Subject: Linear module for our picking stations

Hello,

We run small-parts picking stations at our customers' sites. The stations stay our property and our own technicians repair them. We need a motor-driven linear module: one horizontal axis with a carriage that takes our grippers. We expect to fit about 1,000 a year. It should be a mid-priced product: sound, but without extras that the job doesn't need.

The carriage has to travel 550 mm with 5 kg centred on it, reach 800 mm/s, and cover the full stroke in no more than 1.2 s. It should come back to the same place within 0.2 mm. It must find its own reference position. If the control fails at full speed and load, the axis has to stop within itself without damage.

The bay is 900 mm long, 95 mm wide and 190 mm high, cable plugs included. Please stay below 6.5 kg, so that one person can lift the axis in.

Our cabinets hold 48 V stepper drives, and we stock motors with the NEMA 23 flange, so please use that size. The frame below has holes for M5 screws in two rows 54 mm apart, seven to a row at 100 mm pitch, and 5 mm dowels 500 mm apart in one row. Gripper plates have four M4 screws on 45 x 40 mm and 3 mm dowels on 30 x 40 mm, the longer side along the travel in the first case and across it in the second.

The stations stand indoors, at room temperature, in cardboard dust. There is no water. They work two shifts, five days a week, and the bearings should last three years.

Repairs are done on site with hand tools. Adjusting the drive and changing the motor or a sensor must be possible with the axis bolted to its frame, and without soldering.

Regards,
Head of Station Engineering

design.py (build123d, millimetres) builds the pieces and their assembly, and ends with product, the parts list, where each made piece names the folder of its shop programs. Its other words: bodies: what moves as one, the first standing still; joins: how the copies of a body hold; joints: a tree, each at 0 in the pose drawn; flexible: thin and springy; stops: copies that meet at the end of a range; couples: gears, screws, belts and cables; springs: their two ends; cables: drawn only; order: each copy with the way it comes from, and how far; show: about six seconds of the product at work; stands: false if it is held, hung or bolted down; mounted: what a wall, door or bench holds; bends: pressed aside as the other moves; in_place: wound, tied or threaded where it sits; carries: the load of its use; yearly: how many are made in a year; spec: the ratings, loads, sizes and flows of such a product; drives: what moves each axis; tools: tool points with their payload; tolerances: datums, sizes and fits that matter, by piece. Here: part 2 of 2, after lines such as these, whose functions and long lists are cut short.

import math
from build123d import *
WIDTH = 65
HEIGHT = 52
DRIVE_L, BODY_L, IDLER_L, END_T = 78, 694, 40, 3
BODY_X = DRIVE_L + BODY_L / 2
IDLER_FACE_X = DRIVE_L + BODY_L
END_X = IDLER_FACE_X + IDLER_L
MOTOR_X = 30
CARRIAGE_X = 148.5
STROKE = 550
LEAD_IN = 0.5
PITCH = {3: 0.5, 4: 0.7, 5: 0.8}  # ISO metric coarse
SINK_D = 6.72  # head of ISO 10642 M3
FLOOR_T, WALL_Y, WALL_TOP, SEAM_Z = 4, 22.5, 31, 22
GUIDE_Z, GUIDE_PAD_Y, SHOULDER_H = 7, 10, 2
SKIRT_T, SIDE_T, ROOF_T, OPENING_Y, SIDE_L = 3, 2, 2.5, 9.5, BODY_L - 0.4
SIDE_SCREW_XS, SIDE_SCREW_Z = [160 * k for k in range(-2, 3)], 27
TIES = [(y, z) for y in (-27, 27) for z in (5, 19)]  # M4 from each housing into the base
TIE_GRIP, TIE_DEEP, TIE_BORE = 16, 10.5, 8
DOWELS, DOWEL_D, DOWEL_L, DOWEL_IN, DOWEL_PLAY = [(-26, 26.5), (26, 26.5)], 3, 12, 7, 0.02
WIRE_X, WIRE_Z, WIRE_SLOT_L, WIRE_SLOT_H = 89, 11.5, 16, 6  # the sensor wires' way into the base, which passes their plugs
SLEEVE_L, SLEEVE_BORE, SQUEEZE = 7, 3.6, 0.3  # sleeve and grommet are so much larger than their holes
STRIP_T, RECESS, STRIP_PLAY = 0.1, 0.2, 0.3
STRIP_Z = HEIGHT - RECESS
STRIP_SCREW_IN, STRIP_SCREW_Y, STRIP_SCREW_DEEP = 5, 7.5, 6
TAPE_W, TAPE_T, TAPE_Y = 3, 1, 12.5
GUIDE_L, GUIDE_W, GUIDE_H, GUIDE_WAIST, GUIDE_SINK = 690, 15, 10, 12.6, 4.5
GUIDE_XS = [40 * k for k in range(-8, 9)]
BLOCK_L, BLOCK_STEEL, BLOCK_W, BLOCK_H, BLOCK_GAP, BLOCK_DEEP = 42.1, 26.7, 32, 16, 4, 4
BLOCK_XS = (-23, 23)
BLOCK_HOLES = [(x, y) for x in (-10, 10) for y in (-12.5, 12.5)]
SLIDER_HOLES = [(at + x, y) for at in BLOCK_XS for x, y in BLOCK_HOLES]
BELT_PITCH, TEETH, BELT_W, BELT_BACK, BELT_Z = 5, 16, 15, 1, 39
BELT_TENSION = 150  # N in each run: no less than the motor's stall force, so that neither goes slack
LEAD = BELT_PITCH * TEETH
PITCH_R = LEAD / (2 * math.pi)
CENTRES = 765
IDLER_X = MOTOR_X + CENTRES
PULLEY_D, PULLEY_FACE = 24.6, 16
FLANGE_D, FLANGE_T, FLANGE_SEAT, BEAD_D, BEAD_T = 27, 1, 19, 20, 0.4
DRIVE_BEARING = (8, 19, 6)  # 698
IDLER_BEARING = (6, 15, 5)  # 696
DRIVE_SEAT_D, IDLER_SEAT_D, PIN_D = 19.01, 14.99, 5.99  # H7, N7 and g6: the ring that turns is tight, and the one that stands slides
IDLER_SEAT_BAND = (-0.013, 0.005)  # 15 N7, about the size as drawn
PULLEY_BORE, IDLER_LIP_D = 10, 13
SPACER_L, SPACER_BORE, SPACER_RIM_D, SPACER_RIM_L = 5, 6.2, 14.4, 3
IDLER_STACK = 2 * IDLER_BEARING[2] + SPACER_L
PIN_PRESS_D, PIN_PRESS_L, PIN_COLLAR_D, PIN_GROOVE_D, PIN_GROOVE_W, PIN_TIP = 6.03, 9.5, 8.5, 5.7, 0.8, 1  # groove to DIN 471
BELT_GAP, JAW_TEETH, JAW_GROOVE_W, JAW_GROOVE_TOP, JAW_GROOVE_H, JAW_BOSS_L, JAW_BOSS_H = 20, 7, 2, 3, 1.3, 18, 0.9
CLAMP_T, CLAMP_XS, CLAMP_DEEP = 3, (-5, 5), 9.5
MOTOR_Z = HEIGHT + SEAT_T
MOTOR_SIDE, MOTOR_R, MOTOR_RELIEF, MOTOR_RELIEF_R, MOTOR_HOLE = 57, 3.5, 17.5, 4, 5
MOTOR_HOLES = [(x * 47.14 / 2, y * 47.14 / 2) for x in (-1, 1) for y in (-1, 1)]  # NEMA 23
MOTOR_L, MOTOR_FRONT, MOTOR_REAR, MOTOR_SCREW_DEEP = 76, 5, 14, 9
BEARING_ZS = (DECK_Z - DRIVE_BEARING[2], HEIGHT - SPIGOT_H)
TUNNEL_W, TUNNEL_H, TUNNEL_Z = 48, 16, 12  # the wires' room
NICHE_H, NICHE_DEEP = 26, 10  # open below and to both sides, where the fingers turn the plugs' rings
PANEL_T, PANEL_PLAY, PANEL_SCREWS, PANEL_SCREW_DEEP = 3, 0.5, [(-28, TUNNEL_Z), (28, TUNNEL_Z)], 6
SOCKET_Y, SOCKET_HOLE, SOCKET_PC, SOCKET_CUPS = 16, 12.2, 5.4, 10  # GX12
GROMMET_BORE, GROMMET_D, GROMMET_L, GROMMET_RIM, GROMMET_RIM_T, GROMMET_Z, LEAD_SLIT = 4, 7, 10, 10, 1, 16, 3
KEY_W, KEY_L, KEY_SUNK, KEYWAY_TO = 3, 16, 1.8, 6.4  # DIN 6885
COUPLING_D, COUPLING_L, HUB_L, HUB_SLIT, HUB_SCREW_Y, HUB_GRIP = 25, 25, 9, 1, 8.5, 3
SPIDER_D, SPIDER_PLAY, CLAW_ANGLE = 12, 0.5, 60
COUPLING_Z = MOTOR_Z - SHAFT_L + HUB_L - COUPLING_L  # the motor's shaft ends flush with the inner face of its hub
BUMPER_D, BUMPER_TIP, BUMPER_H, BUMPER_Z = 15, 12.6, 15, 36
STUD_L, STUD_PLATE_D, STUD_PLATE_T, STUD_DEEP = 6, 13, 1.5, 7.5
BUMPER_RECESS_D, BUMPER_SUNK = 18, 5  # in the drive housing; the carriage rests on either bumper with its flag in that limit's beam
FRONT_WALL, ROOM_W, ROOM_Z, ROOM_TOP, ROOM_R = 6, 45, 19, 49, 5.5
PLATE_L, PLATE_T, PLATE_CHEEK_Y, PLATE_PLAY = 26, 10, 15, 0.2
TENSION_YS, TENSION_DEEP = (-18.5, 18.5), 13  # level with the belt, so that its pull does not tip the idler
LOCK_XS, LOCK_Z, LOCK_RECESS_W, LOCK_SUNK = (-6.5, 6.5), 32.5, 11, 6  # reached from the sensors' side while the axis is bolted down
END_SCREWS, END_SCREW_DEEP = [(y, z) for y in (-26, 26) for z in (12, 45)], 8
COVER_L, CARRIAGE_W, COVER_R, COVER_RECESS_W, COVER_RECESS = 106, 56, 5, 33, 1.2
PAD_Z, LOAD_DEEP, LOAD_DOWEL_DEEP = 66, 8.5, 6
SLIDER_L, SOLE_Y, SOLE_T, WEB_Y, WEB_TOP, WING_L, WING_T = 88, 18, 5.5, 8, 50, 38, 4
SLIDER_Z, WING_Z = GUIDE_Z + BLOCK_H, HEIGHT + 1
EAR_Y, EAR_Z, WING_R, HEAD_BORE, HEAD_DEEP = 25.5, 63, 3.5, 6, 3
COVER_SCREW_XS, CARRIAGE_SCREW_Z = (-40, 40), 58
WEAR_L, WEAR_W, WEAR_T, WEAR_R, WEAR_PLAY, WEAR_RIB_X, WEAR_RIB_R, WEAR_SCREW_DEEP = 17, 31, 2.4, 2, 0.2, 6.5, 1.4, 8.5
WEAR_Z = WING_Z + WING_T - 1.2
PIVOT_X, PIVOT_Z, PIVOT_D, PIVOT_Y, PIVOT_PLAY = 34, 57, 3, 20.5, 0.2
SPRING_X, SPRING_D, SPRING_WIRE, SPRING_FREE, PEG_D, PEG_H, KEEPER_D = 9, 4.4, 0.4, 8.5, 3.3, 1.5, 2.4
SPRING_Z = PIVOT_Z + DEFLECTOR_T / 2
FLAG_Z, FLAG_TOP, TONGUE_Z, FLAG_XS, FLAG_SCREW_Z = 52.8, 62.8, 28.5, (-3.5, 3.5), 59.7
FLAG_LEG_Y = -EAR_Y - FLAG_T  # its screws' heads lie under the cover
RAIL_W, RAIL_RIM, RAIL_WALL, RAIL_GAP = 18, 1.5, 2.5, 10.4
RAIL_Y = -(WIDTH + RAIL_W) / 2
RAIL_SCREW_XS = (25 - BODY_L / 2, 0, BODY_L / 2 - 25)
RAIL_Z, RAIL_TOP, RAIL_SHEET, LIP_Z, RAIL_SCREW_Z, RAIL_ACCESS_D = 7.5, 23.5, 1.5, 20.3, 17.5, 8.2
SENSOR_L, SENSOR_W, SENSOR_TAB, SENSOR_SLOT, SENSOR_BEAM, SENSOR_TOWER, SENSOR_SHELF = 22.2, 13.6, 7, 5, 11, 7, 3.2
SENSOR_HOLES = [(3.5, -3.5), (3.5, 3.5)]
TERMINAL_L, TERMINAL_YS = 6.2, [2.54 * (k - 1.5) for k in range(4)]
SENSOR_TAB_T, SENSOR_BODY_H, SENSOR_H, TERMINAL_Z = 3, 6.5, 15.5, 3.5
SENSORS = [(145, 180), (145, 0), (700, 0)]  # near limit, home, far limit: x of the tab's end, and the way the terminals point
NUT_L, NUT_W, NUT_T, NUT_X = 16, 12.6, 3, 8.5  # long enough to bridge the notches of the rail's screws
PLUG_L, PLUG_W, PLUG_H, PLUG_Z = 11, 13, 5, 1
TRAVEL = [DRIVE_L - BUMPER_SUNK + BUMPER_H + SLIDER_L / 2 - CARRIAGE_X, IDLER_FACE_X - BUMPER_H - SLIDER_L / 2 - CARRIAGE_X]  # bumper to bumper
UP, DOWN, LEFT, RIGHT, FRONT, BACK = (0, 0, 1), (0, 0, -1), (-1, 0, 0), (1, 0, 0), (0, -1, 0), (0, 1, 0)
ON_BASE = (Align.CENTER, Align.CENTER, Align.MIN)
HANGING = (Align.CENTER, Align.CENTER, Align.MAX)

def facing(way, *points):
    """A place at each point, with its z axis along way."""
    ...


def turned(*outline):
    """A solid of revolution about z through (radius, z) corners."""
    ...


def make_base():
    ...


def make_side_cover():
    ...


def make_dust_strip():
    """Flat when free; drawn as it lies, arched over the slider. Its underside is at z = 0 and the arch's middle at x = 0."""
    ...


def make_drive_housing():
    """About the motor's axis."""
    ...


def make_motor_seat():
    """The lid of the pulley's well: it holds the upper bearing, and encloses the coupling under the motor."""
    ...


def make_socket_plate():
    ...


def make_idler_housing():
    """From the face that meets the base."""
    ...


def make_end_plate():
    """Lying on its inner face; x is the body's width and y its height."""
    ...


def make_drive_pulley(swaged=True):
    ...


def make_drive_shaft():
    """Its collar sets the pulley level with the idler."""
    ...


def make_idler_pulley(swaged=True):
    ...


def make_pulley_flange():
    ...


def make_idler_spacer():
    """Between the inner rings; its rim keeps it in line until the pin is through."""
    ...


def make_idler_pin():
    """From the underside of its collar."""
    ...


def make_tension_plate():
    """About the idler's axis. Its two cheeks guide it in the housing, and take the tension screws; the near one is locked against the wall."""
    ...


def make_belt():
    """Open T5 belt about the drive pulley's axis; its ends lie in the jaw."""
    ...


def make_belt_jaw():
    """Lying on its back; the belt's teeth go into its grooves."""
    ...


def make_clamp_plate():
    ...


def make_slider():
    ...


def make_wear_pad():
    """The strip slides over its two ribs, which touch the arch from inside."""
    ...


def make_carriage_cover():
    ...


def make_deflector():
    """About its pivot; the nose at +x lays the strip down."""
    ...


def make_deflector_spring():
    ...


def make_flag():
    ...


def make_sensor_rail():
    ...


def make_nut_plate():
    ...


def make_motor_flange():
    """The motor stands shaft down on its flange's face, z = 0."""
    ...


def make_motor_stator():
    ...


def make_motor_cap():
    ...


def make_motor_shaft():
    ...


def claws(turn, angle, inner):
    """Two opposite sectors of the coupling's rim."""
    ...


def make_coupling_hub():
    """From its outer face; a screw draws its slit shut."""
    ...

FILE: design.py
def make_coupling_spider():
    lobes = [claws(turn, 90 - CLAW_ANGLE, SPIDER_D / 2) for turn in (45, 135)]
    with BuildPart() as spider:
        with BuildSketch():
            Circle(SPIDER_D / 2)
            add(lobes)
        extrude(amount=COUPLING_L / 2 - HUB_L - SPIDER_PLAY, both=True)
    return spider.part


def guide_section(play=0):
    w, waist, h = GUIDE_W / 2 + play, GUIDE_WAIST / 2 + play, GUIDE_H
    half = [(w, 0), (w, 0.45 * h), (waist, 0.58 * h), (waist, 0.68 * h), (w, 0.8 * h), (w, h - 0.5 + play), (w - 0.5, h + play)]
    with BuildSketch(mode=Mode.PRIVATE) as section:
        Polygon(*half, *[(-y, z) for y, z in half[::-1]], align=None)
    return section.sketch


def make_guide_rail():
    section = guide_section()
    with BuildPart() as rail:
        extrude(Plane.YZ * section, amount=GUIDE_L / 2, both=True)
        with Locations(*[(x, 0, GUIDE_H) for x in GUIDE_XS]):
            CounterBoreHole(3.5 / 2, HEAD_BORE / 2, GUIDE_SINK)
    return rail.part


def make_guide_block():
    way = guide_section(0.05)
    with BuildPart() as block:
        with Locations((0, 0, BLOCK_GAP)):
            Box(BLOCK_STEEL, BLOCK_W, BLOCK_H - BLOCK_GAP, align=ON_BASE)
            chamfer(block.edges().filter_by(Axis.X).group_by(Axis.Z)[-1], 0.3)
            Box(BLOCK_L, BLOCK_W - 1, BLOCK_H - BLOCK_GAP - 0.6, align=ON_BASE)  # end caps with the ball returns
        extrude(Plane.YZ * way, amount=BLOCK_L, both=True, mode=Mode.SUBTRACT)
        with Locations(*[(x, y, BLOCK_H) for x, y in BLOCK_HOLES]):
            Hole(3 / 2, BLOCK_DEEP)
    return block.part


def make_magnetic_tape():
    with BuildPart() as tape:
        Box(SIDE_L, TAPE_W, TAPE_T, align=HANGING)
    return tape.part


def make_sensor():
    """Close-mounting slot sensor, from the end of its fixing tab."""
    from_x = (Align.MIN, Align.CENTER, Align.MIN)
    with BuildPart() as sensor:
        Box(SENSOR_L + SENSOR_SHELF, SENSOR_W, SENSOR_TAB_T, align=from_x)
        with Locations((SENSOR_TAB, 0)):
            Box(SENSOR_L - SENSOR_TAB, SENSOR_W, SENSOR_BODY_H, align=from_x)
        with Locations((SENSOR_BEAM, 0)):
            with GridLocations(1, (SENSOR_W + SENSOR_SLOT) / 2, 1, 2):
                Box(SENSOR_TOWER, (SENSOR_W - SENSOR_SLOT) / 2, SENSOR_H, align=ON_BASE)
        with Locations(*SENSOR_HOLES):
            Hole(3.5 / 2)
    return sensor.part


def make_sensor_terminals():
    with BuildPart() as terminals:
        with BuildSketch(Plane.XY.offset(TERMINAL_Z)) as blades:
            with Locations(*[(SENSOR_L + TERMINAL_L / 2, y) for y in TERMINAL_YS]):
                Rectangle(TERMINAL_L, 1.5)
            fillet(blades.vertices().group_by(Axis.X)[-1], 0.6)
            with Locations(*[(SENSOR_L + TERMINAL_L - 1.2, y) for y in TERMINAL_YS]):
                Circle(0.4, mode=Mode.SUBTRACT)
        extrude(amount=0.2, both=True)
    return terminals.part


def make_sensor_plug():
    """Its step lies over the sensor's shelf, so it goes on one way up only."""
    from_x = (Align.MIN, Align.CENTER, Align.MIN)
    with BuildPart() as plug:
        with Locations((SENSOR_L, 0, PLUG_Z)):
            Box(PLUG_L, PLUG_W, PLUG_H, align=from_x)
            Box(SENSOR_SHELF, PLUG_W, SENSOR_TAB_T - PLUG_Z, align=from_x, mode=Mode.SUBTRACT)
        with Locations(*[(SENSOR_L, y, TERMINAL_Z) for y in TERMINAL_YS]):  # the contacts are closer than the blades are thick
            Box(TERMINAL_L + 0.5, 1.5, 0.32, align=(Align.MIN, Align.CENTER, Align.CENTER), mode=Mode.SUBTRACT)
    return plug.part


def socket_pins(count):
    """Where the pins of a GX12 socket stand."""
    return [(SOCKET_PC / 2 * math.cos(a), SOCKET_PC / 2 * math.sin(a)) for a in (math.radians(90 + (k + 0.5) * 360 / count) for k in range(count))]


def make_socket(count):
    """GX12 panel socket; its flange bears on the panel's back at z = 0."""
    with BuildPart() as socket:
        add(turned((0, -6.5), (6, -6.5), (6, -2), (7.5, -2), (7.5, 0), (6, 0), (6, 9.1), (5.6, 9.5), (4.8, 9.5), (4.8, 1), (0, 1)))
        with Locations((0, 4.8, 1)):  # the way for the plug's key
            Box(2.2, 1.2, 9, align=ON_BASE, mode=Mode.SUBTRACT)
        with Locations(*[(x, y, -SOCKET_CUPS) for x, y in socket_pins(count)]):
            Cylinder(0.5, SOCKET_CUPS + 7.5, align=ON_BASE)
    return socket.part


def make_socket_nut():
    with BuildPart() as nut:
        with BuildSketch():
            RegularPolygon(14 / 2, 6, major_radius=False)
            Circle(12 / 2, mode=Mode.SUBTRACT)
        extrude(amount=2)
    return nut.part


def make_bumper():
    with BuildPart() as bumper:
        Cone(BUMPER_D / 2, BUMPER_TIP / 2, BUMPER_H, align=ON_BASE)
        fillet(bumper.edges().group_by(Axis.Z)[-1], 0.9)
        Cylinder(STUD_PLATE_D / 2, STUD_PLATE_T, align=ON_BASE, mode=Mode.SUBTRACT)
    return bumper.part


def make_bumper_stud():
    """Moulded into the bumper's foot."""
    with BuildPart() as stud:
        Cylinder(STUD_PLATE_D / 2, STUD_PLATE_T, align=ON_BASE)
        Cylinder(4 / 2, STUD_L, align=HANGING)
        chamfer(stud.edges().group_by(Axis.Z)[0], LEAD_IN)
    return stud.part


def make_wire_sleeve():
    """Slit, so that it goes over the finished wires."""
    with BuildPart() as sleeve:
        with BuildSketch(Plane.XZ):
            SlotOverall(WIRE_SLOT_L + SQUEEZE, WIRE_SLOT_H + SQUEEZE)
            Circle(SLEEVE_BORE / 2, mode=Mode.SUBTRACT)
            Rectangle(0.1, WIRE_SLOT_H, align=(Align.CENTER, Align.MIN), mode=Mode.SUBTRACT)
        extrude(amount=-SLEEVE_L)
    return sleeve.part


def make_grommet():
    """From the underside of its rim."""
    bore, r, rim = GROMMET_BORE / 2, GROMMET_D / 2, GROMMET_RIM / 2
    with BuildPart() as grommet:
        add(turned((bore, GROMMET_RIM_T), (rim, GROMMET_RIM_T), (rim, 0), (r, 0), (r, GROMMET_RIM_T - GROMMET_L), (bore, GROMMET_RIM_T - GROMMET_L)))
    return grommet.part


# ================================================================ standard parts
def make_ring(bore, outside, width):
    with BuildPart() as ring:
        Cylinder(outside / 2, width, align=ON_BASE)
        Hole(bore / 2)
    return ring.part


def make_bearing_rings(bore, outside, width):
    race = bore + 0.32 * (outside - bore)
    return make_ring(bore, race, width), make_ring(race + 0.1, outside, width)


def make_circlip():
    """DIN 471, 6 x 0.7."""
    r = PIN_GROOVE_D / 2
    with BuildPart() as clip:
        with BuildSketch():
            with Locations((0, 0.25)):
                Circle(r + 1.05)
            with Locations((0, -3.5)):
                RectangleRounded(6, 3.2, 1)
            Circle(r, mode=Mode.SUBTRACT)
            Rectangle(1.5, 6, align=(Align.CENTER, Align.MAX), mode=Mode.SUBTRACT)
            with Locations((-1.9, -3.9), (1.9, -3.9)):
                Circle(0.6, mode=Mode.SUBTRACT)
        extrude(amount=0.7)
    return clip.part


def make_dowel():
    with BuildPart() as dowel:
        Cylinder(DOWEL_D / 2, DOWEL_L, align=ON_BASE)
        chamfer(dowel.edges().filter_by(GeomType.CIRCLE), 0.3)
    return dowel.part


def make_key():
    """DIN 6885 A, on the floor of its keyway."""
    with BuildPart() as key:
        with BuildSketch():
            SlotOverall(KEY_L, KEY_W)
        extrude(amount=KEY_W)
        chamfer(key.faces().sort_by(Axis.Z)[0].edges() + key.faces().sort_by(Axis.Z)[-1].edges(), 0.2)
    return key.part


def socket_screw(d, length, head, top, key):
    """A shank below z = 0 under the head, with a hexagon socket from z = top."""
    with BuildPart() as screw:
        add(turned((0, -length), (0.38 * d, -length), (d / 2, 0.12 * d - length), (d / 2, 0), (0, 0)))
        add(head)
        with BuildSketch(Plane.XY.offset(top)):
            RegularPolygon(key / 2, 6, major_radius=False)
        extrude(amount=-0.4 * d, mode=Mode.SUBTRACT)
    return screw.part


def make_cap_screw(d, length):
    r, key = {3: (2.75, 2.5), 4: (3.5, 3)}[d]
    return socket_screw(d, length, turned((0, 0), (r, 0), (r, 0.9 * d), (0.9 * r, d), (0, d)), d, key)


def make_button_screw(length):
    with BuildPart() as head:
        with BuildSketch(Plane.XZ):
            with BuildLine():
                Polyline((1.3, 1.65), (0, 1.65), (0, 0), (2.85, 0), (2.85, 0.3))
                RadiusArc((1.3, 1.65), (2.85, 0.3), 3.3)
            make_face()
        revolve(axis=Axis.Z)
    return socket_screw(3, length, head.part, 1.65, 2)


def make_sunk_screw(length):
    return socket_screw(3, length, turned((0, 0), (0, 1.5 - SINK_D / 2), (1.5, 1.5 - SINK_D / 2), (SINK_D / 2, 0)), 0, 2)


# ================================================================ places
def pulley_turn(s):
    """Degrees that bring a pulley's groove under a tooth of the belt, which meets it s along the loop."""
    return -((CARRIAGE_X - MOTOR_X + BELT_PITCH / 2 - s) % BELT_PITCH) * 360 / LEAD


def socket_place(y):
    return Plane((NICHE_DEEP, y, TUNNEL_Z), x_dir=FRONT, z_dir=LEFT).location


BODY = Pos(BODY_X, 0, 0)
CARRIAGE = Pos(CARRIAGE_X, 0, 0)
MOTOR = Pos(MOTOR_X, 0, MOTOR_Z)
DRIVE_PULLEY = Pos(MOTOR_X, 0, BELT_Z) * Rot(0, 0, pulley_turn(0))
COUPLING = Pos(MOTOR_X, 0, COUPLING_Z)
HUBS = (COUPLING, COUPLING * Pos(0, 0, COUPLING_L) * Rot(0, 0, -90) * Rot(180, 0, 0))
IDLER_PULLEY = Pos(IDLER_X, 0, BELT_Z) * Rot(0, 0, pulley_turn(CENTRES))
BOTH_WAYS = (Rot(0, 0, 0), Rot(0, 0, 180))
SENSOR_PLACES = [Pos(x, RAIL_Y, LIP_Z) * Rot(0, 0, turn) for x, turn in SENSORS]
BUMPERS = facing(RIGHT, (DRIVE_L - BUMPER_SUNK, 0, BUMPER_Z)) + facing(LEFT, (IDLER_FACE_X, 0, BUMPER_Z))
LOCKS = facing(FRONT, *[(IDLER_X + x, LOCK_SUNK - WIDTH / 2, LOCK_Z) for x in LOCK_XS])
JAW = CARRIAGE * Pos(0, WEB_Y, BELT_Z) * Rot(-90, 0, 0)  # behind the far side cover, which comes off without disturbing sensors or strip
CLAMP = JAW * Pos(0, 0, PULLEY_D / 2 - WEB_Y + JAW_BOSS_H)
FLANGE_ZS = (-(PULLEY_FACE + FLANGE_T) / 2, (PULLEY_FACE + FLANGE_T) / 2)
IDLER_BEARING_ZS = (BELT_Z - IDLER_STACK / 2, BELT_Z + SPACER_L / 2)

if __name__ == "__main__":
    side_cover, tape, block, flange, dowel = make_side_cover(), make_magnetic_tape(), make_guide_block(), make_pulley_flange(), make_dowel()
    deflector, spring, bumper, stud, hub = make_deflector(), make_deflector_spring(), make_bumper(), make_bumper_stud(), make_coupling_hub()
    sensor, terminals, plug, nut_plate, socket_nut, washer = make_sensor(), make_sensor_terminals(), make_sensor_plug(), make_nut_plate(), make_socket_nut(), make_ring(4.3, 9, 0.8)
    drive_inner, drive_outer = make_bearing_rings(*DRIVE_BEARING)
    idler_inner, idler_outer = make_bearing_rings(*IDLER_BEARING)
    cap_3x6, cap_3x10, cap_3x12 = (make_cap_screw(3, length) for length in (6, 10, 12))
    cap_4x12, cap_4x16, cap_4x25, cap_4x55 = (make_cap_screw(4, length) for length in (12, 16, 25, 55))
    button_5, button_6, button_8, sunk_10, sunk_16 = make_button_screw(5), make_button_screw(6), make_button_screw(8), make_sunk_screw(10), make_sunk_screw(16)
    assembly = Compound(children=[
        BODY * make_base(),  # Base-1
        *[BODY * turn * side_cover for turn in BOTH_WAYS],  # Side cover
        *[BODY * turn * place * sunk_10 for turn in BOTH_WAYS for place in facing(BACK, *[(x, WIDTH / 2, SIDE_SCREW_Z) for x in SIDE_SCREW_XS])],  # Side screw
        *[BODY * turn * Pos(0, TAPE_Y, STRIP_Z) * tape for turn in BOTH_WAYS],  # Magnetic tape
        BODY * Pos(0, 0, GUIDE_Z) * make_guide_rail(),  # Guide rail-1
        *[BODY * Pos(x, 0, GUIDE_Z + GUIDE_H - GUIDE_SINK) * cap_3x12 for x in GUIDE_XS],  # Guide screw
        *[BODY * turn * place * dowel for turn in BOTH_WAYS[::-1] for place in facing(RIGHT, *[(BODY_L / 2 - DOWEL_IN, y, z) for y, z in DOWELS])],  # Dowel
        *[BODY * turn * place * cap_4x25 for turn in BOTH_WAYS[::-1] for place in facing(RIGHT, *[(BODY_L / 2 + TIE_GRIP, y, z) for y, z in TIES])],  # Housing screw
        Pos(CARRIAGE_X, 0, STRIP_Z) * make_dust_strip(),  # Dust strip-1
        *[BODY * Pos(end * (BODY_L / 2 + STRIP_SCREW_IN), y, STRIP_Z + STRIP_T) * button_5 for end in (-1, 1) for y in (-STRIP_SCREW_Y, STRIP_SCREW_Y)],  # Strip screw
        *[place * bumper for place in BUMPERS],  # Bumper
        *[place * stud for place in BUMPERS],  # Bumper stud
        Pos(WIRE_X, -WIDTH / 2, WIRE_Z) * make_wire_sleeve(),  # Wire sleeve-1

        Pos(MOTOR_X, 0, 0) * make_drive_housing(),  # Drive housing-1
        Pos(MOTOR_X, 0, HEIGHT) * make_motor_seat(),  # Motor seat-1
        MOTOR * make_motor_flange(),  # Motor flange-1
        MOTOR * make_motor_stator(),  # Motor stator-1
        MOTOR * make_motor_cap(),  # Motor cap-1
        MOTOR * make_motor_shaft(),  # Motor shaft-1
        *[MOTOR * Pos(x, y, MOTOR_FRONT) * cap_4x55 for x, y in MOTOR_HOLES],  # Motor screw
        *[place * hub for place in HUBS],  # Coupling hub
        COUPLING * Pos(0, 0, COUPLING_L / 2) * make_coupling_spider(),  # Coupling spider-1
        *[place * facing(LEFT, (-HUB_GRIP, HUB_SCREW_Y, HUB_L / 2))[0] * cap_3x10 for place in HUBS],  # Coupling screw
        DRIVE_PULLEY * make_drive_shaft(),  # Drive shaft-1
        DRIVE_PULLEY * Pos(PULLEY_BORE / 2 - KEY_SUNK, 0, 0) * Rot(0, 90, 0) * make_key(),  # Key-1
        DRIVE_PULLEY * make_drive_pulley(),  # Drive pulley-1
        *[pulley * Pos(0, 0, z) * flange for pulley in (DRIVE_PULLEY, IDLER_PULLEY) for z in FLANGE_ZS],  # Pulley flange
        Pos(MOTOR_X, 0, BEARING_ZS[0]) * drive_inner,  # Tip bearing inner-1
        Pos(MOTOR_X, 0, BEARING_ZS[0]) * drive_outer,  # Tip bearing outer-1
        Pos(MOTOR_X, 0, BEARING_ZS[1]) * drive_inner,  # Seat bearing inner-1
        Pos(MOTOR_X, 0, BEARING_ZS[1]) * drive_outer,  # Seat bearing outer-1
        Pos(MOTOR_X, 0, BELT_Z) * make_belt(),  # Belt-1
        Plane((NICHE_DEEP, 0, 0), x_dir=FRONT, z_dir=LEFT).location * make_socket_plate(),  # Socket plate-1
        facing(LEFT, (NICHE_DEEP - PANEL_T, 0, GROMMET_Z))[0] * make_grommet(),  # Grommet-1
        socket_place(SOCKET_Y) * make_socket(4),  # Motor socket-1
        socket_place(SOCKET_Y) * Pos(0, 0, PANEL_T) * socket_nut,  # Motor socket nut-1
        socket_place(-SOCKET_Y) * make_socket(5),  # Sensor socket-1
        socket_place(-SOCKET_Y) * Pos(0, 0, PANEL_T) * socket_nut,  # Sensor socket nut-1
        *[place * button_8 for place in facing(LEFT, *[(NICHE_DEEP - PANEL_T, y, z) for y, z in PANEL_SCREWS])],  # Socket plate screw

        Pos(IDLER_FACE_X, 0, 0) * make_idler_housing(),  # Idler housing-1
        Pos(IDLER_X, 0, ROOM_Z) * make_tension_plate(),  # Tension plate-1
        Pos(IDLER_X, 0, ROOM_Z + PLATE_T) * make_idler_pin(),  # Idler pin-1
        IDLER_PULLEY * make_idler_pulley(),  # Idler pulley-1
        Pos(IDLER_X, 0, BELT_Z) * make_idler_spacer(),  # Idler spacer-1
        *[Pos(IDLER_X, 0, z) * idler_inner for z in IDLER_BEARING_ZS],  # Idler bearing inner
        *[Pos(IDLER_X, 0, z) * idler_outer for z in IDLER_BEARING_ZS],  # Idler bearing outer
        Pos(IDLER_X, 0, BELT_Z + IDLER_STACK / 2 + 0.05) * make_circlip(),  # Circlip-1
        *[place * washer for place in LOCKS],  # Lock washer
        *[place * Pos(0, 0, 0.8) * cap_4x12 for place in LOCKS],  # Lock screw
        Plane.YZ.offset(END_X).location * make_end_plate(),  # End plate-1
        *[place * sunk_10 for place in facing(RIGHT, *[(END_X + END_T, y, z) for y, z in END_SCREWS])],  # End screw
        *[place * sunk_16 for place in facing(RIGHT, *[(END_X + END_T, y, BELT_Z) for y in TENSION_YS])],  # Tension screw

        *[CARRIAGE * Pos(x, 0, GUIDE_Z) * block for x in BLOCK_XS],  # Guide block
        CARRIAGE * make_slider(),  # Slider-1
        *[CARRIAGE * Pos(x, y, SLIDER_Z + SOLE_T - HEAD_DEEP) * cap_3x6 for x, y in SLIDER_HOLES],  # Slider screw
        JAW * make_belt_jaw(),  # Belt jaw-1
        CLAMP * make_clamp_plate(),  # Clamp plate-1
        *[CLAMP * Pos(x, 0, CLAMP_T) * cap_4x16 for x in CLAMP_XS],  # Clamp screw
        CARRIAGE * Pos(0, 0, WEAR_Z) * make_wear_pad(),  # Wear pad-1
        CARRIAGE * Pos(0, 0, WEAR_Z + WEAR_T) * sunk_10,  # Pad screw-1
        *[CARRIAGE * turn * Pos(PIVOT_X, 0, PIVOT_Z) * deflector for turn in BOTH_WAYS],  # Deflector
        *[CARRIAGE * turn * Pos(PIVOT_X + SPRING_X, 0, SPRING_Z) * spring for turn in BOTH_WAYS],  # Deflector spring
        CARRIAGE * make_carriage_cover(),  # Carriage cover-1
        *[CARRIAGE * turn * place * sunk_10 for turn in BOTH_WAYS for place in facing(BACK, *[(x, CARRIAGE_W / 2, CARRIAGE_SCREW_Z) for x in COVER_SCREW_XS])],  # Cover screw
        CARRIAGE * make_flag(),  # Flag-1
        *[CARRIAGE * place * button_6 for place in facing(FRONT, *[(x, FLAG_LEG_Y, FLAG_SCREW_Z) for x in FLAG_XS])],  # Flag screw

        BODY * Pos(0, RAIL_Y, 0) * make_sensor_rail(),  # Sensor rail-1
        *[BODY * place * sunk_10 for place in facing(FRONT, *[(x, -WIDTH / 2 - RAIL_WALL, RAIL_SCREW_Z) for x in RAIL_SCREW_XS])],  # Rail screw
        *[place * sensor for place in SENSOR_PLACES],  # Sensor
        *[place * terminals for place in SENSOR_PLACES],  # Sensor terminals
        *[place * plug for place in SENSOR_PLACES],  # Sensor plug
        *[place * Pos(0, 0, -RAIL_SHEET - NUT_T) * nut_plate for place in SENSOR_PLACES],  # Nut plate
        *[place * Pos(x, y, SENSOR_TAB_T) * button_8 for place in SENSOR_PLACES for x, y in SENSOR_HOLES],  # Sensor screw
    ])


# ================================================================ product
def copies(name, first, last):
    return [f"{name}-{k}" for k in range(first, last + 1)]


def made(name, material, finish, **more):
    return {name: {"folder": name.lower().replace(" ", "_"), "material": material, "finish": finish, **more}}


def put(way, travel, *names, **more):
    return {"put": list(names), "from": list(way), "travel": travel, **more}


def thread(male, d, pitch, start, end):
    return {"male": male, "d": d, "pitch": pitch, "from": list(start), "to": list(end)}


def wire(d, colour, *way):
    return {"d": d, "finish": f"{colour} plastic", "through": [["frame", list(point), list(heading)] for point, heading in way]}


def solder_cup(y, count, pin):
    return tuple((socket_place(y) * Pos(*socket_pins(count)[pin], -SOCKET_CUPS)).position)


def motor_lead(k, colour):
    """A core of the flat cable: out of the rear cap, down the motor and the groove, through the grommet and back to pin k + 1."""
    y, side, outlet, bend = 1.55 * (k - 1.5), MOTOR_X - MOTOR_SIDE / 2 - 0.8, MOTOR_Z + MOTOR_L - 6, 5.2
    cup = solder_cup(SOCKET_Y, 4, k)
    across, z, behind = math.copysign(0.8, y), GROMMET_Z + math.copysign(0.8, cup[2] - TUNNEL_Z), cup[0] + 1
    return wire(1.5, colour, ((side + bend, y, outlet), LEFT), ((side, y, outlet - bend), DOWN), ((side, y, z + bend), DOWN), ((side + bend, across, z), RIGHT),
                ((behind, across, z), RIGHT), ((behind + (cup[1] - across) / 2, (cup[1] + across) / 2, (cup[2] + z) / 2), BACK), ((behind, *cup[1:]), LEFT), (cup, LEFT))


def trunk(pin):
    """The way of the wire to this pin: under the rail's ledge, through the sleeve, and folded twice in the tunnel, so that the socket plate draws out 70 mm."""
    aside, up = ((-0.35, -1.1), (-0.35, 1.1), (0.65, 0.55), (0.65, -0.55), (-0.35, 0))[pin]
    r, ledge, swing, inside, rear, front = 4.5, RAIL_Y + 5.55, RAIL_Y + 3.5, 4 - WALL_Y, MOTOR_X + 8, DRIVE_L - 10
    middle = [(WIRE_X + 20, ledge, LEFT), (WIRE_X + r, swing, LEFT), (WIRE_X, swing + r, BACK), (WIRE_X, inside - r, BACK), (WIRE_X - r, inside, LEFT),
              (rear, inside, LEFT), (rear - r, inside + r, BACK), (rear, inside + 2 * r, RIGHT), (front, inside + 2 * r, RIGHT), (front + r, inside + 3 * r, BACK),
              (front, inside + 4 * r, LEFT), (rear, inside + 4 * r, LEFT)]
    return [*[((x - aside * way[1], y + aside * way[0], WIRE_Z + up), way) for x, y, way in middle], (solder_cup(-SOCKET_Y, 5, pin), LEFT)]


def sensor_wire(n, k, colour, pin):
    """From contact k of plug n (+, L, OUT and - in turn) down into the rail, with a bight that lets the plug come off, and on along the trunk."""
    out, (x, y, top) = 1 if SENSORS[n][1] == 0 else -1, (SENSOR_PLACES[n] * Pos(SENSOR_L + PLUG_L, TERMINAL_YS[k], TERMINAL_Z)).position
    way, bend = trunk(pin), 3.5
    (_, lane, z), turn = way[0][0], x + out * (bend + (4.5 if out > 0 else 0.5))
    drop = [((x, y, top), (out, 0, 0)), ((turn - out * bend, y, top), (out, 0, 0)), ((turn, y, top - bend), DOWN), ((turn, y, z + bend), DOWN), ((turn - bend, y, z), LEFT)]
    way = [((x - 20, lane, z), LEFT), *way] if out > 0 else way[1:]
    spliced = colour != "black" and n < len(SENSORS) - 1
    return wire(1, colour, *drop, *(way[:1] if spliced else way))


EXTRUDED, MILLED, SILVER, GREY = "aluminium 6063-T6", "aluminium 6061-T6", "aluminium", "#bdbdb5 plastic"
STEPPER = "NEMA stepper motor 23, 57 x 76, D shaft 8, 1.9 N m, 3 A"
GUIDE = "profile rail and carriage miniature 15, standard, 690 long, 4.61 kN"
SLOT_SENSOR = "slot photosensor, close mounting, 5 mm slot, NPN, 5 to 24 V 35 mA"
MOTOR_SOCKET = "GX12 keyed panel socket with nut, 4 pins, 125 V 5 A"
SENSOR_SOCKET = "GX12 keyed panel socket with nut, 5 pins, 125 V 3 A"
BUMPER = "polyurethane stop buffer 15 x 15, 90 Shore A, solid, with stud M4 x 6"
JAW_COUPLING = "backlash-free jaw coupling D25 L25, clamp hubs, bores 8 and 8, 5 N m"
HOLDING_TORQUE, RPM, PAYLOAD_KG = 1900, 600, 5  # N mm; half of the holding torque is there at working speed
STALL_FORCE = int(HOLDING_TORQUE / PITCH_R)

product = {
    "name": "Belt-driven linear module, 550 stroke",
    "yearly": 1000,
    "pieces": {
        **made("Base", EXTRUDED, SILVER),
        **made("Side cover", EXTRUDED, SILVER),
        **made("Sensor rail", EXTRUDED, SILVER),
        **made("Slider", EXTRUDED, SILVER),
        **made("Drive housing", MILLED, SILVER),
        **made("Motor seat", MILLED, SILVER),
        **made("Idler housing", MILLED, SILVER),
        **made("End plate", MILLED, SILVER),
        **made("Belt jaw", MILLED, SILVER),
        **made("Drive pulley", EXTRUDED, SILVER, set=True),
        **made("Idler pulley", EXTRUDED, SILVER, set=True),
        **made("Idler spacer", MILLED, SILVER),
        **made("Tension plate", MILLED, SILVER),
        **made("Pulley flange", "aluminium 5052-H32", SILVER),
        **made("Socket plate", "aluminium 5052-H32", SILVER),
        **made("Idler pin", "steel C45", "blackened steel"),
        **made("Drive shaft", "steel C45", "blackened steel"),
        **made("Clamp plate", "mild steel S235", "zinc steel"),
        **made("Nut plate", "mild steel S235", "zinc steel"),
        **made("Flag", "steel DC01", "zinc steel"),
        **made("Dust strip", "stainless steel 430", "stainless steel", flexible=True),  # hard-rolled temper
        **made("Carriage cover", "ABS", GREY),
        **made("Deflector", "acetal (POM)", "white plastic"),
        **made("Wear pad", "acetal (POM)", "white plastic"),
        **made("Deflector spring", "stainless steel 304", "stainless steel"),
        "Motor flange": {"bought": STEPPER, "material": "die-cast aluminium", "finish": SILVER, "grams": 45},
        "Motor stator": {"bought": STEPPER, "material": "laminated steel", "finish": "dark grey paint", "grams": 935},
        "Motor cap": {"bought": STEPPER, "material": "die-cast aluminium", "finish": SILVER, "grams": 60},
        "Motor shaft": {"bought": STEPPER, "material": "stainless steel 303", "finish": "ground steel", "grams": 10},
        "Coupling hub": {"bought": JAW_COUPLING, "material": "aluminium", "finish": SILVER, "grams": 12,
                         "threads": [thread(False, 3, PITCH[3], (HUB_SLIT / 2, HUB_SCREW_Y, HUB_L / 2), (9, HUB_SCREW_Y, HUB_L / 2))]},
        "Coupling spider": {"bought": JAW_COUPLING, "material": "TPU", "finish": "red plastic", "grams": 1.7},
        "Guide rail": {"bought": GUIDE, "material": "bearing steel", "finish": "ground steel", "grams": 730},
        "Guide block": {"bought": GUIDE, "material": "bearing steel", "finish": "ground steel", "grams": 59,
                        "threads": [thread(False, 3, PITCH[3], (x, y, BLOCK_H), (x, y, BLOCK_H - BLOCK_DEEP)) for x, y in BLOCK_HOLES]},
        "Belt": {"bought": "timing belt T5, 15 wide, open, 1590 long, polyurethane with steel cords", "material": "TPU", "finish": "black rubber", "grams": 57, "flexible": True},
        "Magnetic tape": {"bought": "flexible magnetic tape 3 x 1, 694 long", "material": "rubber-bonded ferrite magnet", "finish": "black rubber", "grams": 7.5},
        "Sensor": {"bought": SLOT_SENSOR, "material": "PBT", "finish": GREY, "grams": 2.8},
        "Sensor terminals": {"bought": SLOT_SENSOR, "material": "brass, tinned", "finish": "nickel", "grams": 0.12},
        "Sensor plug": {"bought": "keyed push-on plug for slot photosensor, 4 contacts at 2.54, crimped", "material": "PC", "finish": "clear", "grams": 0.9},
        "Motor socket": {"bought": MOTOR_SOCKET, "material": "zinc alloy, nickel plated", "finish": "nickel", "grams": 6.2, "threads": [thread(True, 12, 1, (0, 0, 0), (0, 0, 9.5))]},

        "Motor socket nut": {"bought": MOTOR_SOCKET, "material": "brass, nickel plated", "finish": "nickel", "grams": 1, "threads": [thread(False, 12, 1, (0, 0, 0), (0, 0, 2))]},
        "Sensor socket": {"bought": SENSOR_SOCKET, "material": "zinc alloy, nickel plated", "finish": "nickel", "grams": 6.2, "threads": [thread(True, 12, 1, (0, 0, 0), (0, 0, 9.5))]},
        "Sensor socket nut": {"bought": SENSOR_SOCKET, "material": "brass, nickel plated", "finish": "nickel", "grams": 1, "threads": [thread(False, 12, 1, (0, 0, 0), (0, 0, 2))]},
        "Bumper": {"bought": BUMPER, "material": "TPU", "finish": "black rubber", "grams": 2.4},
        "Bumper stud": {"bought": BUMPER, "material": "zinc steel", "finish": "zinc steel", "grams": 2.1, "threads": [thread(True, 4, PITCH[4], (0, 0, 0), (0, 0, -STUD_L))]},
        "Grommet": {"bought": "rubber grommet bush 4 x 7 x 10, rim 10", "material": "rubber", "finish": "black rubber", "grams": 0.36},
        "Wire sleeve": {"bought": "split rubber grommet for a slot 16 x 6, 7 long, bore 3.6", "material": "rubber", "finish": "black rubber", "grams": 0.7},
        "Key": {"bought": "parallel key DIN6885 A 3 x 3 x 16, steel C45", "material": "steel C45", "finish": "bright steel", "grams": 1.08},
        "Circlip": {"bought": "shaft circlip DIN 471 6 x 0.7, groove 5.7 x 0.8", "material": "spring steel", "finish": "blackened spring steel", "grams": 0.14, "flexible": True},
        "Tip bearing inner": {"bought": "BEARING 698"},
        "Tip bearing outer": {"bought": "BEARING 698"},
        "Seat bearing inner": {"bought": "BEARING 698"},
        "Seat bearing outer": {"bought": "BEARING 698"},
        "Idler bearing inner": {"bought": "BEARING 696"},
        "Idler bearing outer": {"bought": "BEARING 696"},
        "Dowel": {"bought": "ISO2338 3x12"},
        "Guide screw": {"bought": "ISO4762 M3x12"},
        "Slider screw": {"bought": "ISO4762 M3x6"},
        "Coupling screw": {"bought": "ISO4762 M3x10"},
        "Lock screw": {"bought": "ISO4762 M4x12"},
        "Lock washer": {"bought": "ISO7089 M4"},
        "Clamp screw": {"bought": "ISO4762 M4x16"},
        "Motor screw": {"bought": "ISO4762 M4x55", "finish": "zinc steel"},
        "Housing screw": {"bought": "ISO4762 M4x25"},
        "Strip screw": {"bought": "ISO7380 M3x5", "finish": "stainless steel"},
        "Flag screw": {"bought": "ISO7380 M3x6", "finish": "stainless steel"},
        "Socket plate screw": {"bought": "ISO7380 M3x8", "finish": "stainless steel"},
        "Sensor screw": {"bought": "ISO7380 M3x8", "finish": "stainless steel"},
        "Side screw": {"bought": "ISO10642 M3x10", "finish": "stainless steel"},
        "Rail screw": {"bought": "ISO10642 M3x10", "finish": "stainless steel"},
        "End screw": {"bought": "ISO10642 M3x10", "finish": "stainless steel"},
        "Pad screw": {"bought": "ISO10642 M3x10", "finish": "stainless steel"},
        "Cover screw": {"bought": "ISO10642 M3x10", "finish": "stainless steel"},
        "Tension screw": {"bought": "ISO10642 M3x16", "finish": "stainless steel"},
    },
    "bodies": {
        "frame": ["Base-1"],
        "carriage": ["Slider-1", "Belt jaw-1", "Clamp plate-1", "Carriage cover-1", "Flag-1", *copies("Guide block", 1, 2), *copies("Slider screw", 1, 8), *copies("Clamp screw", 1, 2),
                     "Wear pad-1", "Pad screw-1", *copies("Deflector spring", 1, 2), *copies("Cover screw", 1, 4), *copies("Flag screw", 1, 2)],
        "front deflector": ["Deflector-1"],
        "rear deflector": ["Deflector-2"],
        "rotor": ["Motor shaft-1", *copies("Coupling hub", 1, 2), "Coupling spider-1", *copies("Coupling screw", 1, 2), "Drive shaft-1", "Key-1", "Drive pulley-1",
                  *copies("Pulley flange", 1, 2), "Tip bearing inner-1", "Seat bearing inner-1"],
        "idler": ["Idler pulley-1", *copies("Pulley flange", 3, 4), *copies("Idler bearing outer", 1, 2)],
    },
    # The bumpers' studs, the clamp screws and the guide's screws go in with medium threadlocker, which is not listed as a join
    # Between its screws the tapes' magnetism holds the dust strip down; this is not listed as a join either
    "joins": [
        *[[name, "Base-1", "press"] for name in copies("Dowel", 1, 4)],
        *[[f"Magnetic tape-{k}", f"Side cover-{k}", "glue"] for k in (1, 2)],
        *[["Drive pulley-1", name, "stake"] for name in copies("Pulley flange", 1, 2)],
        *[["Idler pulley-1", name, "stake"] for name in copies("Pulley flange", 3, 4)],
        *[[name, "Idler pulley-1", "press"] for name in copies("Idler bearing outer", 1, 2)],
        ["Wire sleeve-1", "Base-1", "press"],
        ["Grommet-1", "Socket plate-1", "press"],
        *[[name, "Drive shaft-1", "press"] for name in ("Drive pulley-1", "Tip bearing inner-1", "Seat bearing inner-1")],
        ["Coupling hub-1", "Drive shaft-1", "clamp"],
        ["Coupling hub-2", "Motor shaft-1", "clamp"],
        *[[f"Sensor plug-{k}", f"Sensor terminals-{k}", "press"] for k in (1, 2, 3)],
        ["Idler pin-1", "Tension plate-1", "press"],
        ["Circlip-1", "Idler pin-1", "snap"],
    ],
    "joints": [
        {"name": "travel", "type": "slide", "on": "frame", "moves": "carriage", "at": [CARRIAGE_X, 0, SLIDER_Z], "axis": RIGHT, "range": TRAVEL},
        {"name": "motor", "type": "hinge", "on": "frame", "moves": "rotor", "at": [MOTOR_X, 0, BELT_Z], "axis": UP},
        {"name": "idler", "type": "hinge", "on": "frame", "moves": "idler", "at": [IDLER_X, 0, BELT_Z], "axis": UP},
        {"name": "front deflector", "type": "hinge", "on": "carriage", "moves": "front deflector", "at": [CARRIAGE_X + PIVOT_X, 0, PIVOT_Z], "axis": FRONT, "range": [0, 10]},
        {"name": "rear deflector", "type": "hinge", "on": "carriage", "moves": "rear deflector", "at": [CARRIAGE_X - PIVOT_X, 0, PIVOT_Z], "axis": BACK, "range": [0, 10]},
    ],
    "stops": [{"joint": "travel", "at": at, "between": ["Slider-1", f"Bumper-{k}"]} for k, at in zip((1, 2), TRAVEL)],
    "couples": [
        {"follows": "motor", "drive": "travel", "ratio": -360 / LEAD, "between": ["Drive pulley-1", "Belt jaw-1"], "belt": "Belt-1"},
        {"follows": "idler", "drive": "motor", "ratio": 1, "between": ["Idler pulley-1", "Drive pulley-1"], "belt": "Belt-1"},
    ],
    "bends": [["Dust strip-1", name] for name in ("Slider-1", "Carriage cover-1", "Wear pad-1", "Pad screw-1", *copies("Deflector", 1, 2))],
    "springs": [{"copy": f"Deflector spring-{k}", "from": ["carriage", [CARRIAGE_X + side * (PIVOT_X + SPRING_X), 0, EAR_Z]], "to": [body, [CARRIAGE_X + side * (PIVOT_X + SPRING_X), 0, SPRING_Z]]}
                for k, side, body in ((1, 1, "front deflector"), (2, -1, "rear deflector"))],
    "drives": [{"joint": "travel", "by": ["Motor stator-1", "Motor shaft-1"], "rated": STALL_FORCE // 2, "peak": STALL_FORCE, "speed": LEAD * RPM / 60, "brake": False}],
    "tools": [{"on": "Slider-1", "at": [CARRIAGE_X, 0, PAD_Z], "payload_kg": PAYLOAD_KG}],
    "carries": [{"on": ["Slider-1"], "newtons": 10 * PAYLOAD_KG}],
    # Supply and drive stand in the control cabinet; the axis ends at its two sockets. No wire moves
    # 48 V rail, fused at 4 A: through the safety relay, which the stop button opens, to a step-and-direction chopper drive set to 3 A (4.2 A peak).
    #     Drive phases A+, A-, B+, B- > motor socket pins 1 to 4 (5 A each) > flat cable of four 0.5 mm2 cores > motor. No brake, encoder or fan.
    #     The socket is soldered to the motor's cable on the bench, and comes off the socket plate with its nut, so the motor comes away whole.
    # 24 V rail, fused at 0.5 A: sensor socket pin 1 (+24 V) and pin 2 (0 V) > + and - of all three sensor plugs, 35 mA each, by 0.14 mm2 wires.
    #     The harness is made on the bench, with one wire in each cup: the two nearer plugs are spliced onto the far one's supply wires.
    #     Each plug links L to + inside, so an output conducts while its beam is clear, and a broken wire reads as a limit.
    #     Outputs: near limit > pin 3, home > pin 4, far limit > pin 5 > the controller's NPN inputs.
    # The controller brakes within the stroke and latches a limit's first edge; the limits stop a homing run (to 300 mm/s), and the bumpers a faster one.
    "cables": [
        *[motor_lead(k, colour) for k, colour in enumerate(("black", "green", "red", "blue"))],
        *[sensor_wire(n, *core) for n in range(3) for core in ((0, "brown", 0), (2, "black", 2 + n), (3, "blue", 1))],
    ],
    "order": [
        {"put": ["Base-1"]},
        put(UP, 40, "Guide rail-1", *copies("Guide block", 1, 2)),
        put(UP, 40, *copies("Guide screw", 1, 3), aside={name: [2 * SLIDER_L, 0, 0] for name in copies("Guide block", 1, 2)}),
        put(UP, 40, *copies("Guide screw", 4, 17)),
        put(UP, 30, "Slider-1"),
        put(UP, 60, *copies("Slider screw", 1, 8)),
        put(UP, 20, "Wear pad-1"),
        put(UP, 25, "Pad screw-1"),
        put(LEFT, 20, *copies("Dowel", 1, 2)),
        put(RIGHT, 20, *copies("Dowel", 3, 4)),
        {"group": "drive end", "steps": [{"put": ["Drive housing-1"]}, put(RIGHT, 25, "Bumper-1", "Bumper stud-1")]},
        put(LEFT, 30, "@drive end"),
        put(LEFT, 100, *copies("Housing screw", 1, 4)),
        {"group": "idler end", "steps": [{"put": ["Idler housing-1"]}, put(LEFT, 20, "Bumper-2", "Bumper stud-2")]},
        put(RIGHT, 30, "@idler end"),
        put(RIGHT, 60, *copies("Housing screw", 5, 8)),
        {"group": "idler wheel", "steps": [
            {"put": ["Idler pulley-1"]},
            put(DOWN, 15, "Pulley flange-3"),
            put(UP, 15, "Pulley flange-4"),
            put(DOWN, 25, "Idler bearing outer-2", "Idler bearing inner-2"),
            put(DOWN, 25, "Idler spacer-1"),
            put(DOWN, 25, "Idler bearing outer-1", "Idler bearing inner-1")]},
        {"group": "tensioner", "steps": [
            {"put": ["Tension plate-1"]},
            put(UP, 20, "Idler pin-1"),
            put(UP, 30, "@idler wheel"),
            put(UP, 10, "Circlip-1")]},
        put(RIGHT, 50, "@tensioner"),
        {"group": "drive wheel", "steps": [
            {"put": ["Drive pulley-1"]},
            put(DOWN, 20, "Pulley flange-1"),
            put(UP, 20, "Pulley flange-2")]},
        {"group": "pulley shaft", "steps": [
            {"put": ["Drive shaft-1"]},
            put((math.cos(math.radians(pulley_turn(0))), math.sin(math.radians(pulley_turn(0))), 0), 10, "Key-1"),
            put(UP, 45, "@drive wheel"),
            put(DOWN, 15, "Tip bearing outer-1", "Tip bearing inner-1"),
            put(UP, 25, "Seat bearing outer-1", "Seat bearing inner-1")]},
        put(UP, 40, "@pulley shaft"),
        put(BACK, 40, "Belt jaw-1"),
        {"put": ["Belt-1"], "in_place": "threaded"},  # led round both pulleys in full view, while motor seat and end plate are off
        put(BACK, 40, "Clamp plate-1"),
        put(BACK, 40, *copies("Clamp screw", 1, 2)),
        put(UP, 25, "Motor seat-1"),
        {"group": "motor", "steps": [
            {"put": ["Motor flange-1", "Motor stator-1", "Motor cap-1", "Motor shaft-1"]},
            put(DOWN, 20, *copies("Coupling hub", 1, 2), "Coupling spider-1"),
            put(BACK, 25, "Coupling screw-2")]},
        put(UP, 50, "@motor"),
        put(UP, 135, *copies("Motor screw", 1, 4)),
        put(LEFT, 45, "Coupling screw-1"),
        put(RIGHT, 20, "End plate-1"),
        put(RIGHT, 20, *copies("End screw", 1, 4)),
        put(RIGHT, 25, *copies("Tension screw", 1, 2)),  # turned evenly until the long run sounds at 42 Hz, which is 150 N
        put(FRONT, 15, *copies("Lock washer", 1, 2)),
        put(FRONT, 25, *copies("Lock screw", 1, 2)),
        {"group": "sockets", "steps": [
            {"put": ["Socket plate-1"]},
            put(LEFT, 20, "Grommet-1"),
            put(RIGHT, 20, "Motor socket-1", "Sensor socket-1"),
            put(LEFT, 20, "Motor socket nut-1", "Sensor socket nut-1")]},
        put(LEFT, 35, "@sockets"),  # the sensors' plugs go ahead through the tunnel, and out of the base's slot
        put(LEFT, 25, *copies("Socket plate screw", 1, 2)),
        put(FRONT, 20, "Wire sleeve-1"),
        *[step for k, way in ((1, BACK), (2, FRONT)) for step in (
            {"group": f"side {k}", "steps": [{"put": [f"Side cover-{k}"]}, put(UP, 10, f"Magnetic tape-{k}")]},
            put(way, 40, f"@side {k}"),
            put(way, 20, *copies("Side screw", 5 * k - 4, 5 * k)))],
        put(UP, 30, "Dust strip-1"),
        put(UP, 15, *copies("Strip screw", 1, 4)),
        put(UP, 20, *copies("Deflector", 1, 2)),
        put(UP, 15, *copies("Deflector spring", 1, 2)),
        put(UP, 20, "Carriage cover-1"),
        put(BACK, 20, *copies("Cover screw", 1, 2)),
        put(FRONT, 20, *copies("Cover screw", 3, 4)),
        put(FRONT, 20, "Sensor rail-1"),
        put(FRONT, 35, *copies("Rail screw", 1, 3)),
        put(LEFT, 90, "Nut plate-2"),
        put(LEFT, 90, "Nut plate-1"),
        put(RIGHT, 90, "Nut plate-3"),
        *[put(UP, 30, f"Sensor-{k}", f"Sensor terminals-{k}") for k in (1, 2, 3)],
        put(UP, 30, *copies("Sensor screw", 1, 6)),
        *[{"put": [f"Sensor plug-{k}"], "path": [[side * (TERMINAL_L + 1), 0, 0], [0, 0, 20]]} for k, side in ((1, -1), (2, 1), (3, 1))],
        put(FRONT, 20, "Flag-1"),
        put(FRONT, 20, *copies("Flag screw", 1, 2)),
    ],
    "show": [{"move": {"travel": STROKE}, "seconds": 2}, {"move": {"travel": STROKE / 2}, "seconds": 1.2}, {"move": {"travel": 0.8 * STROKE}, "seconds": 1}, {"move": {"travel": 0}, "seconds": 1.8}],
    "tolerances": {"Idler pulley": {"features": [{"at": [IDLER_SEAT_D / 2, 0, 0], "size": IDLER_SEAT_BAND}]}},
    "stands": False,
    "mounted": ["Base-1"],
    "spec": {"size": [END_X + END_T, WIDTH + RAIL_W, None], "grams": 5000, "volts": 48, "mates": [["Motor seat-1", "NEMA 23"]],
             "loads": [{"on": name, "newtons": 2 * BELT_TENSION, "way": way} for name, way in (("Drive pulley-1", RIGHT), ("Idler pulley-1", LEFT))]},
}
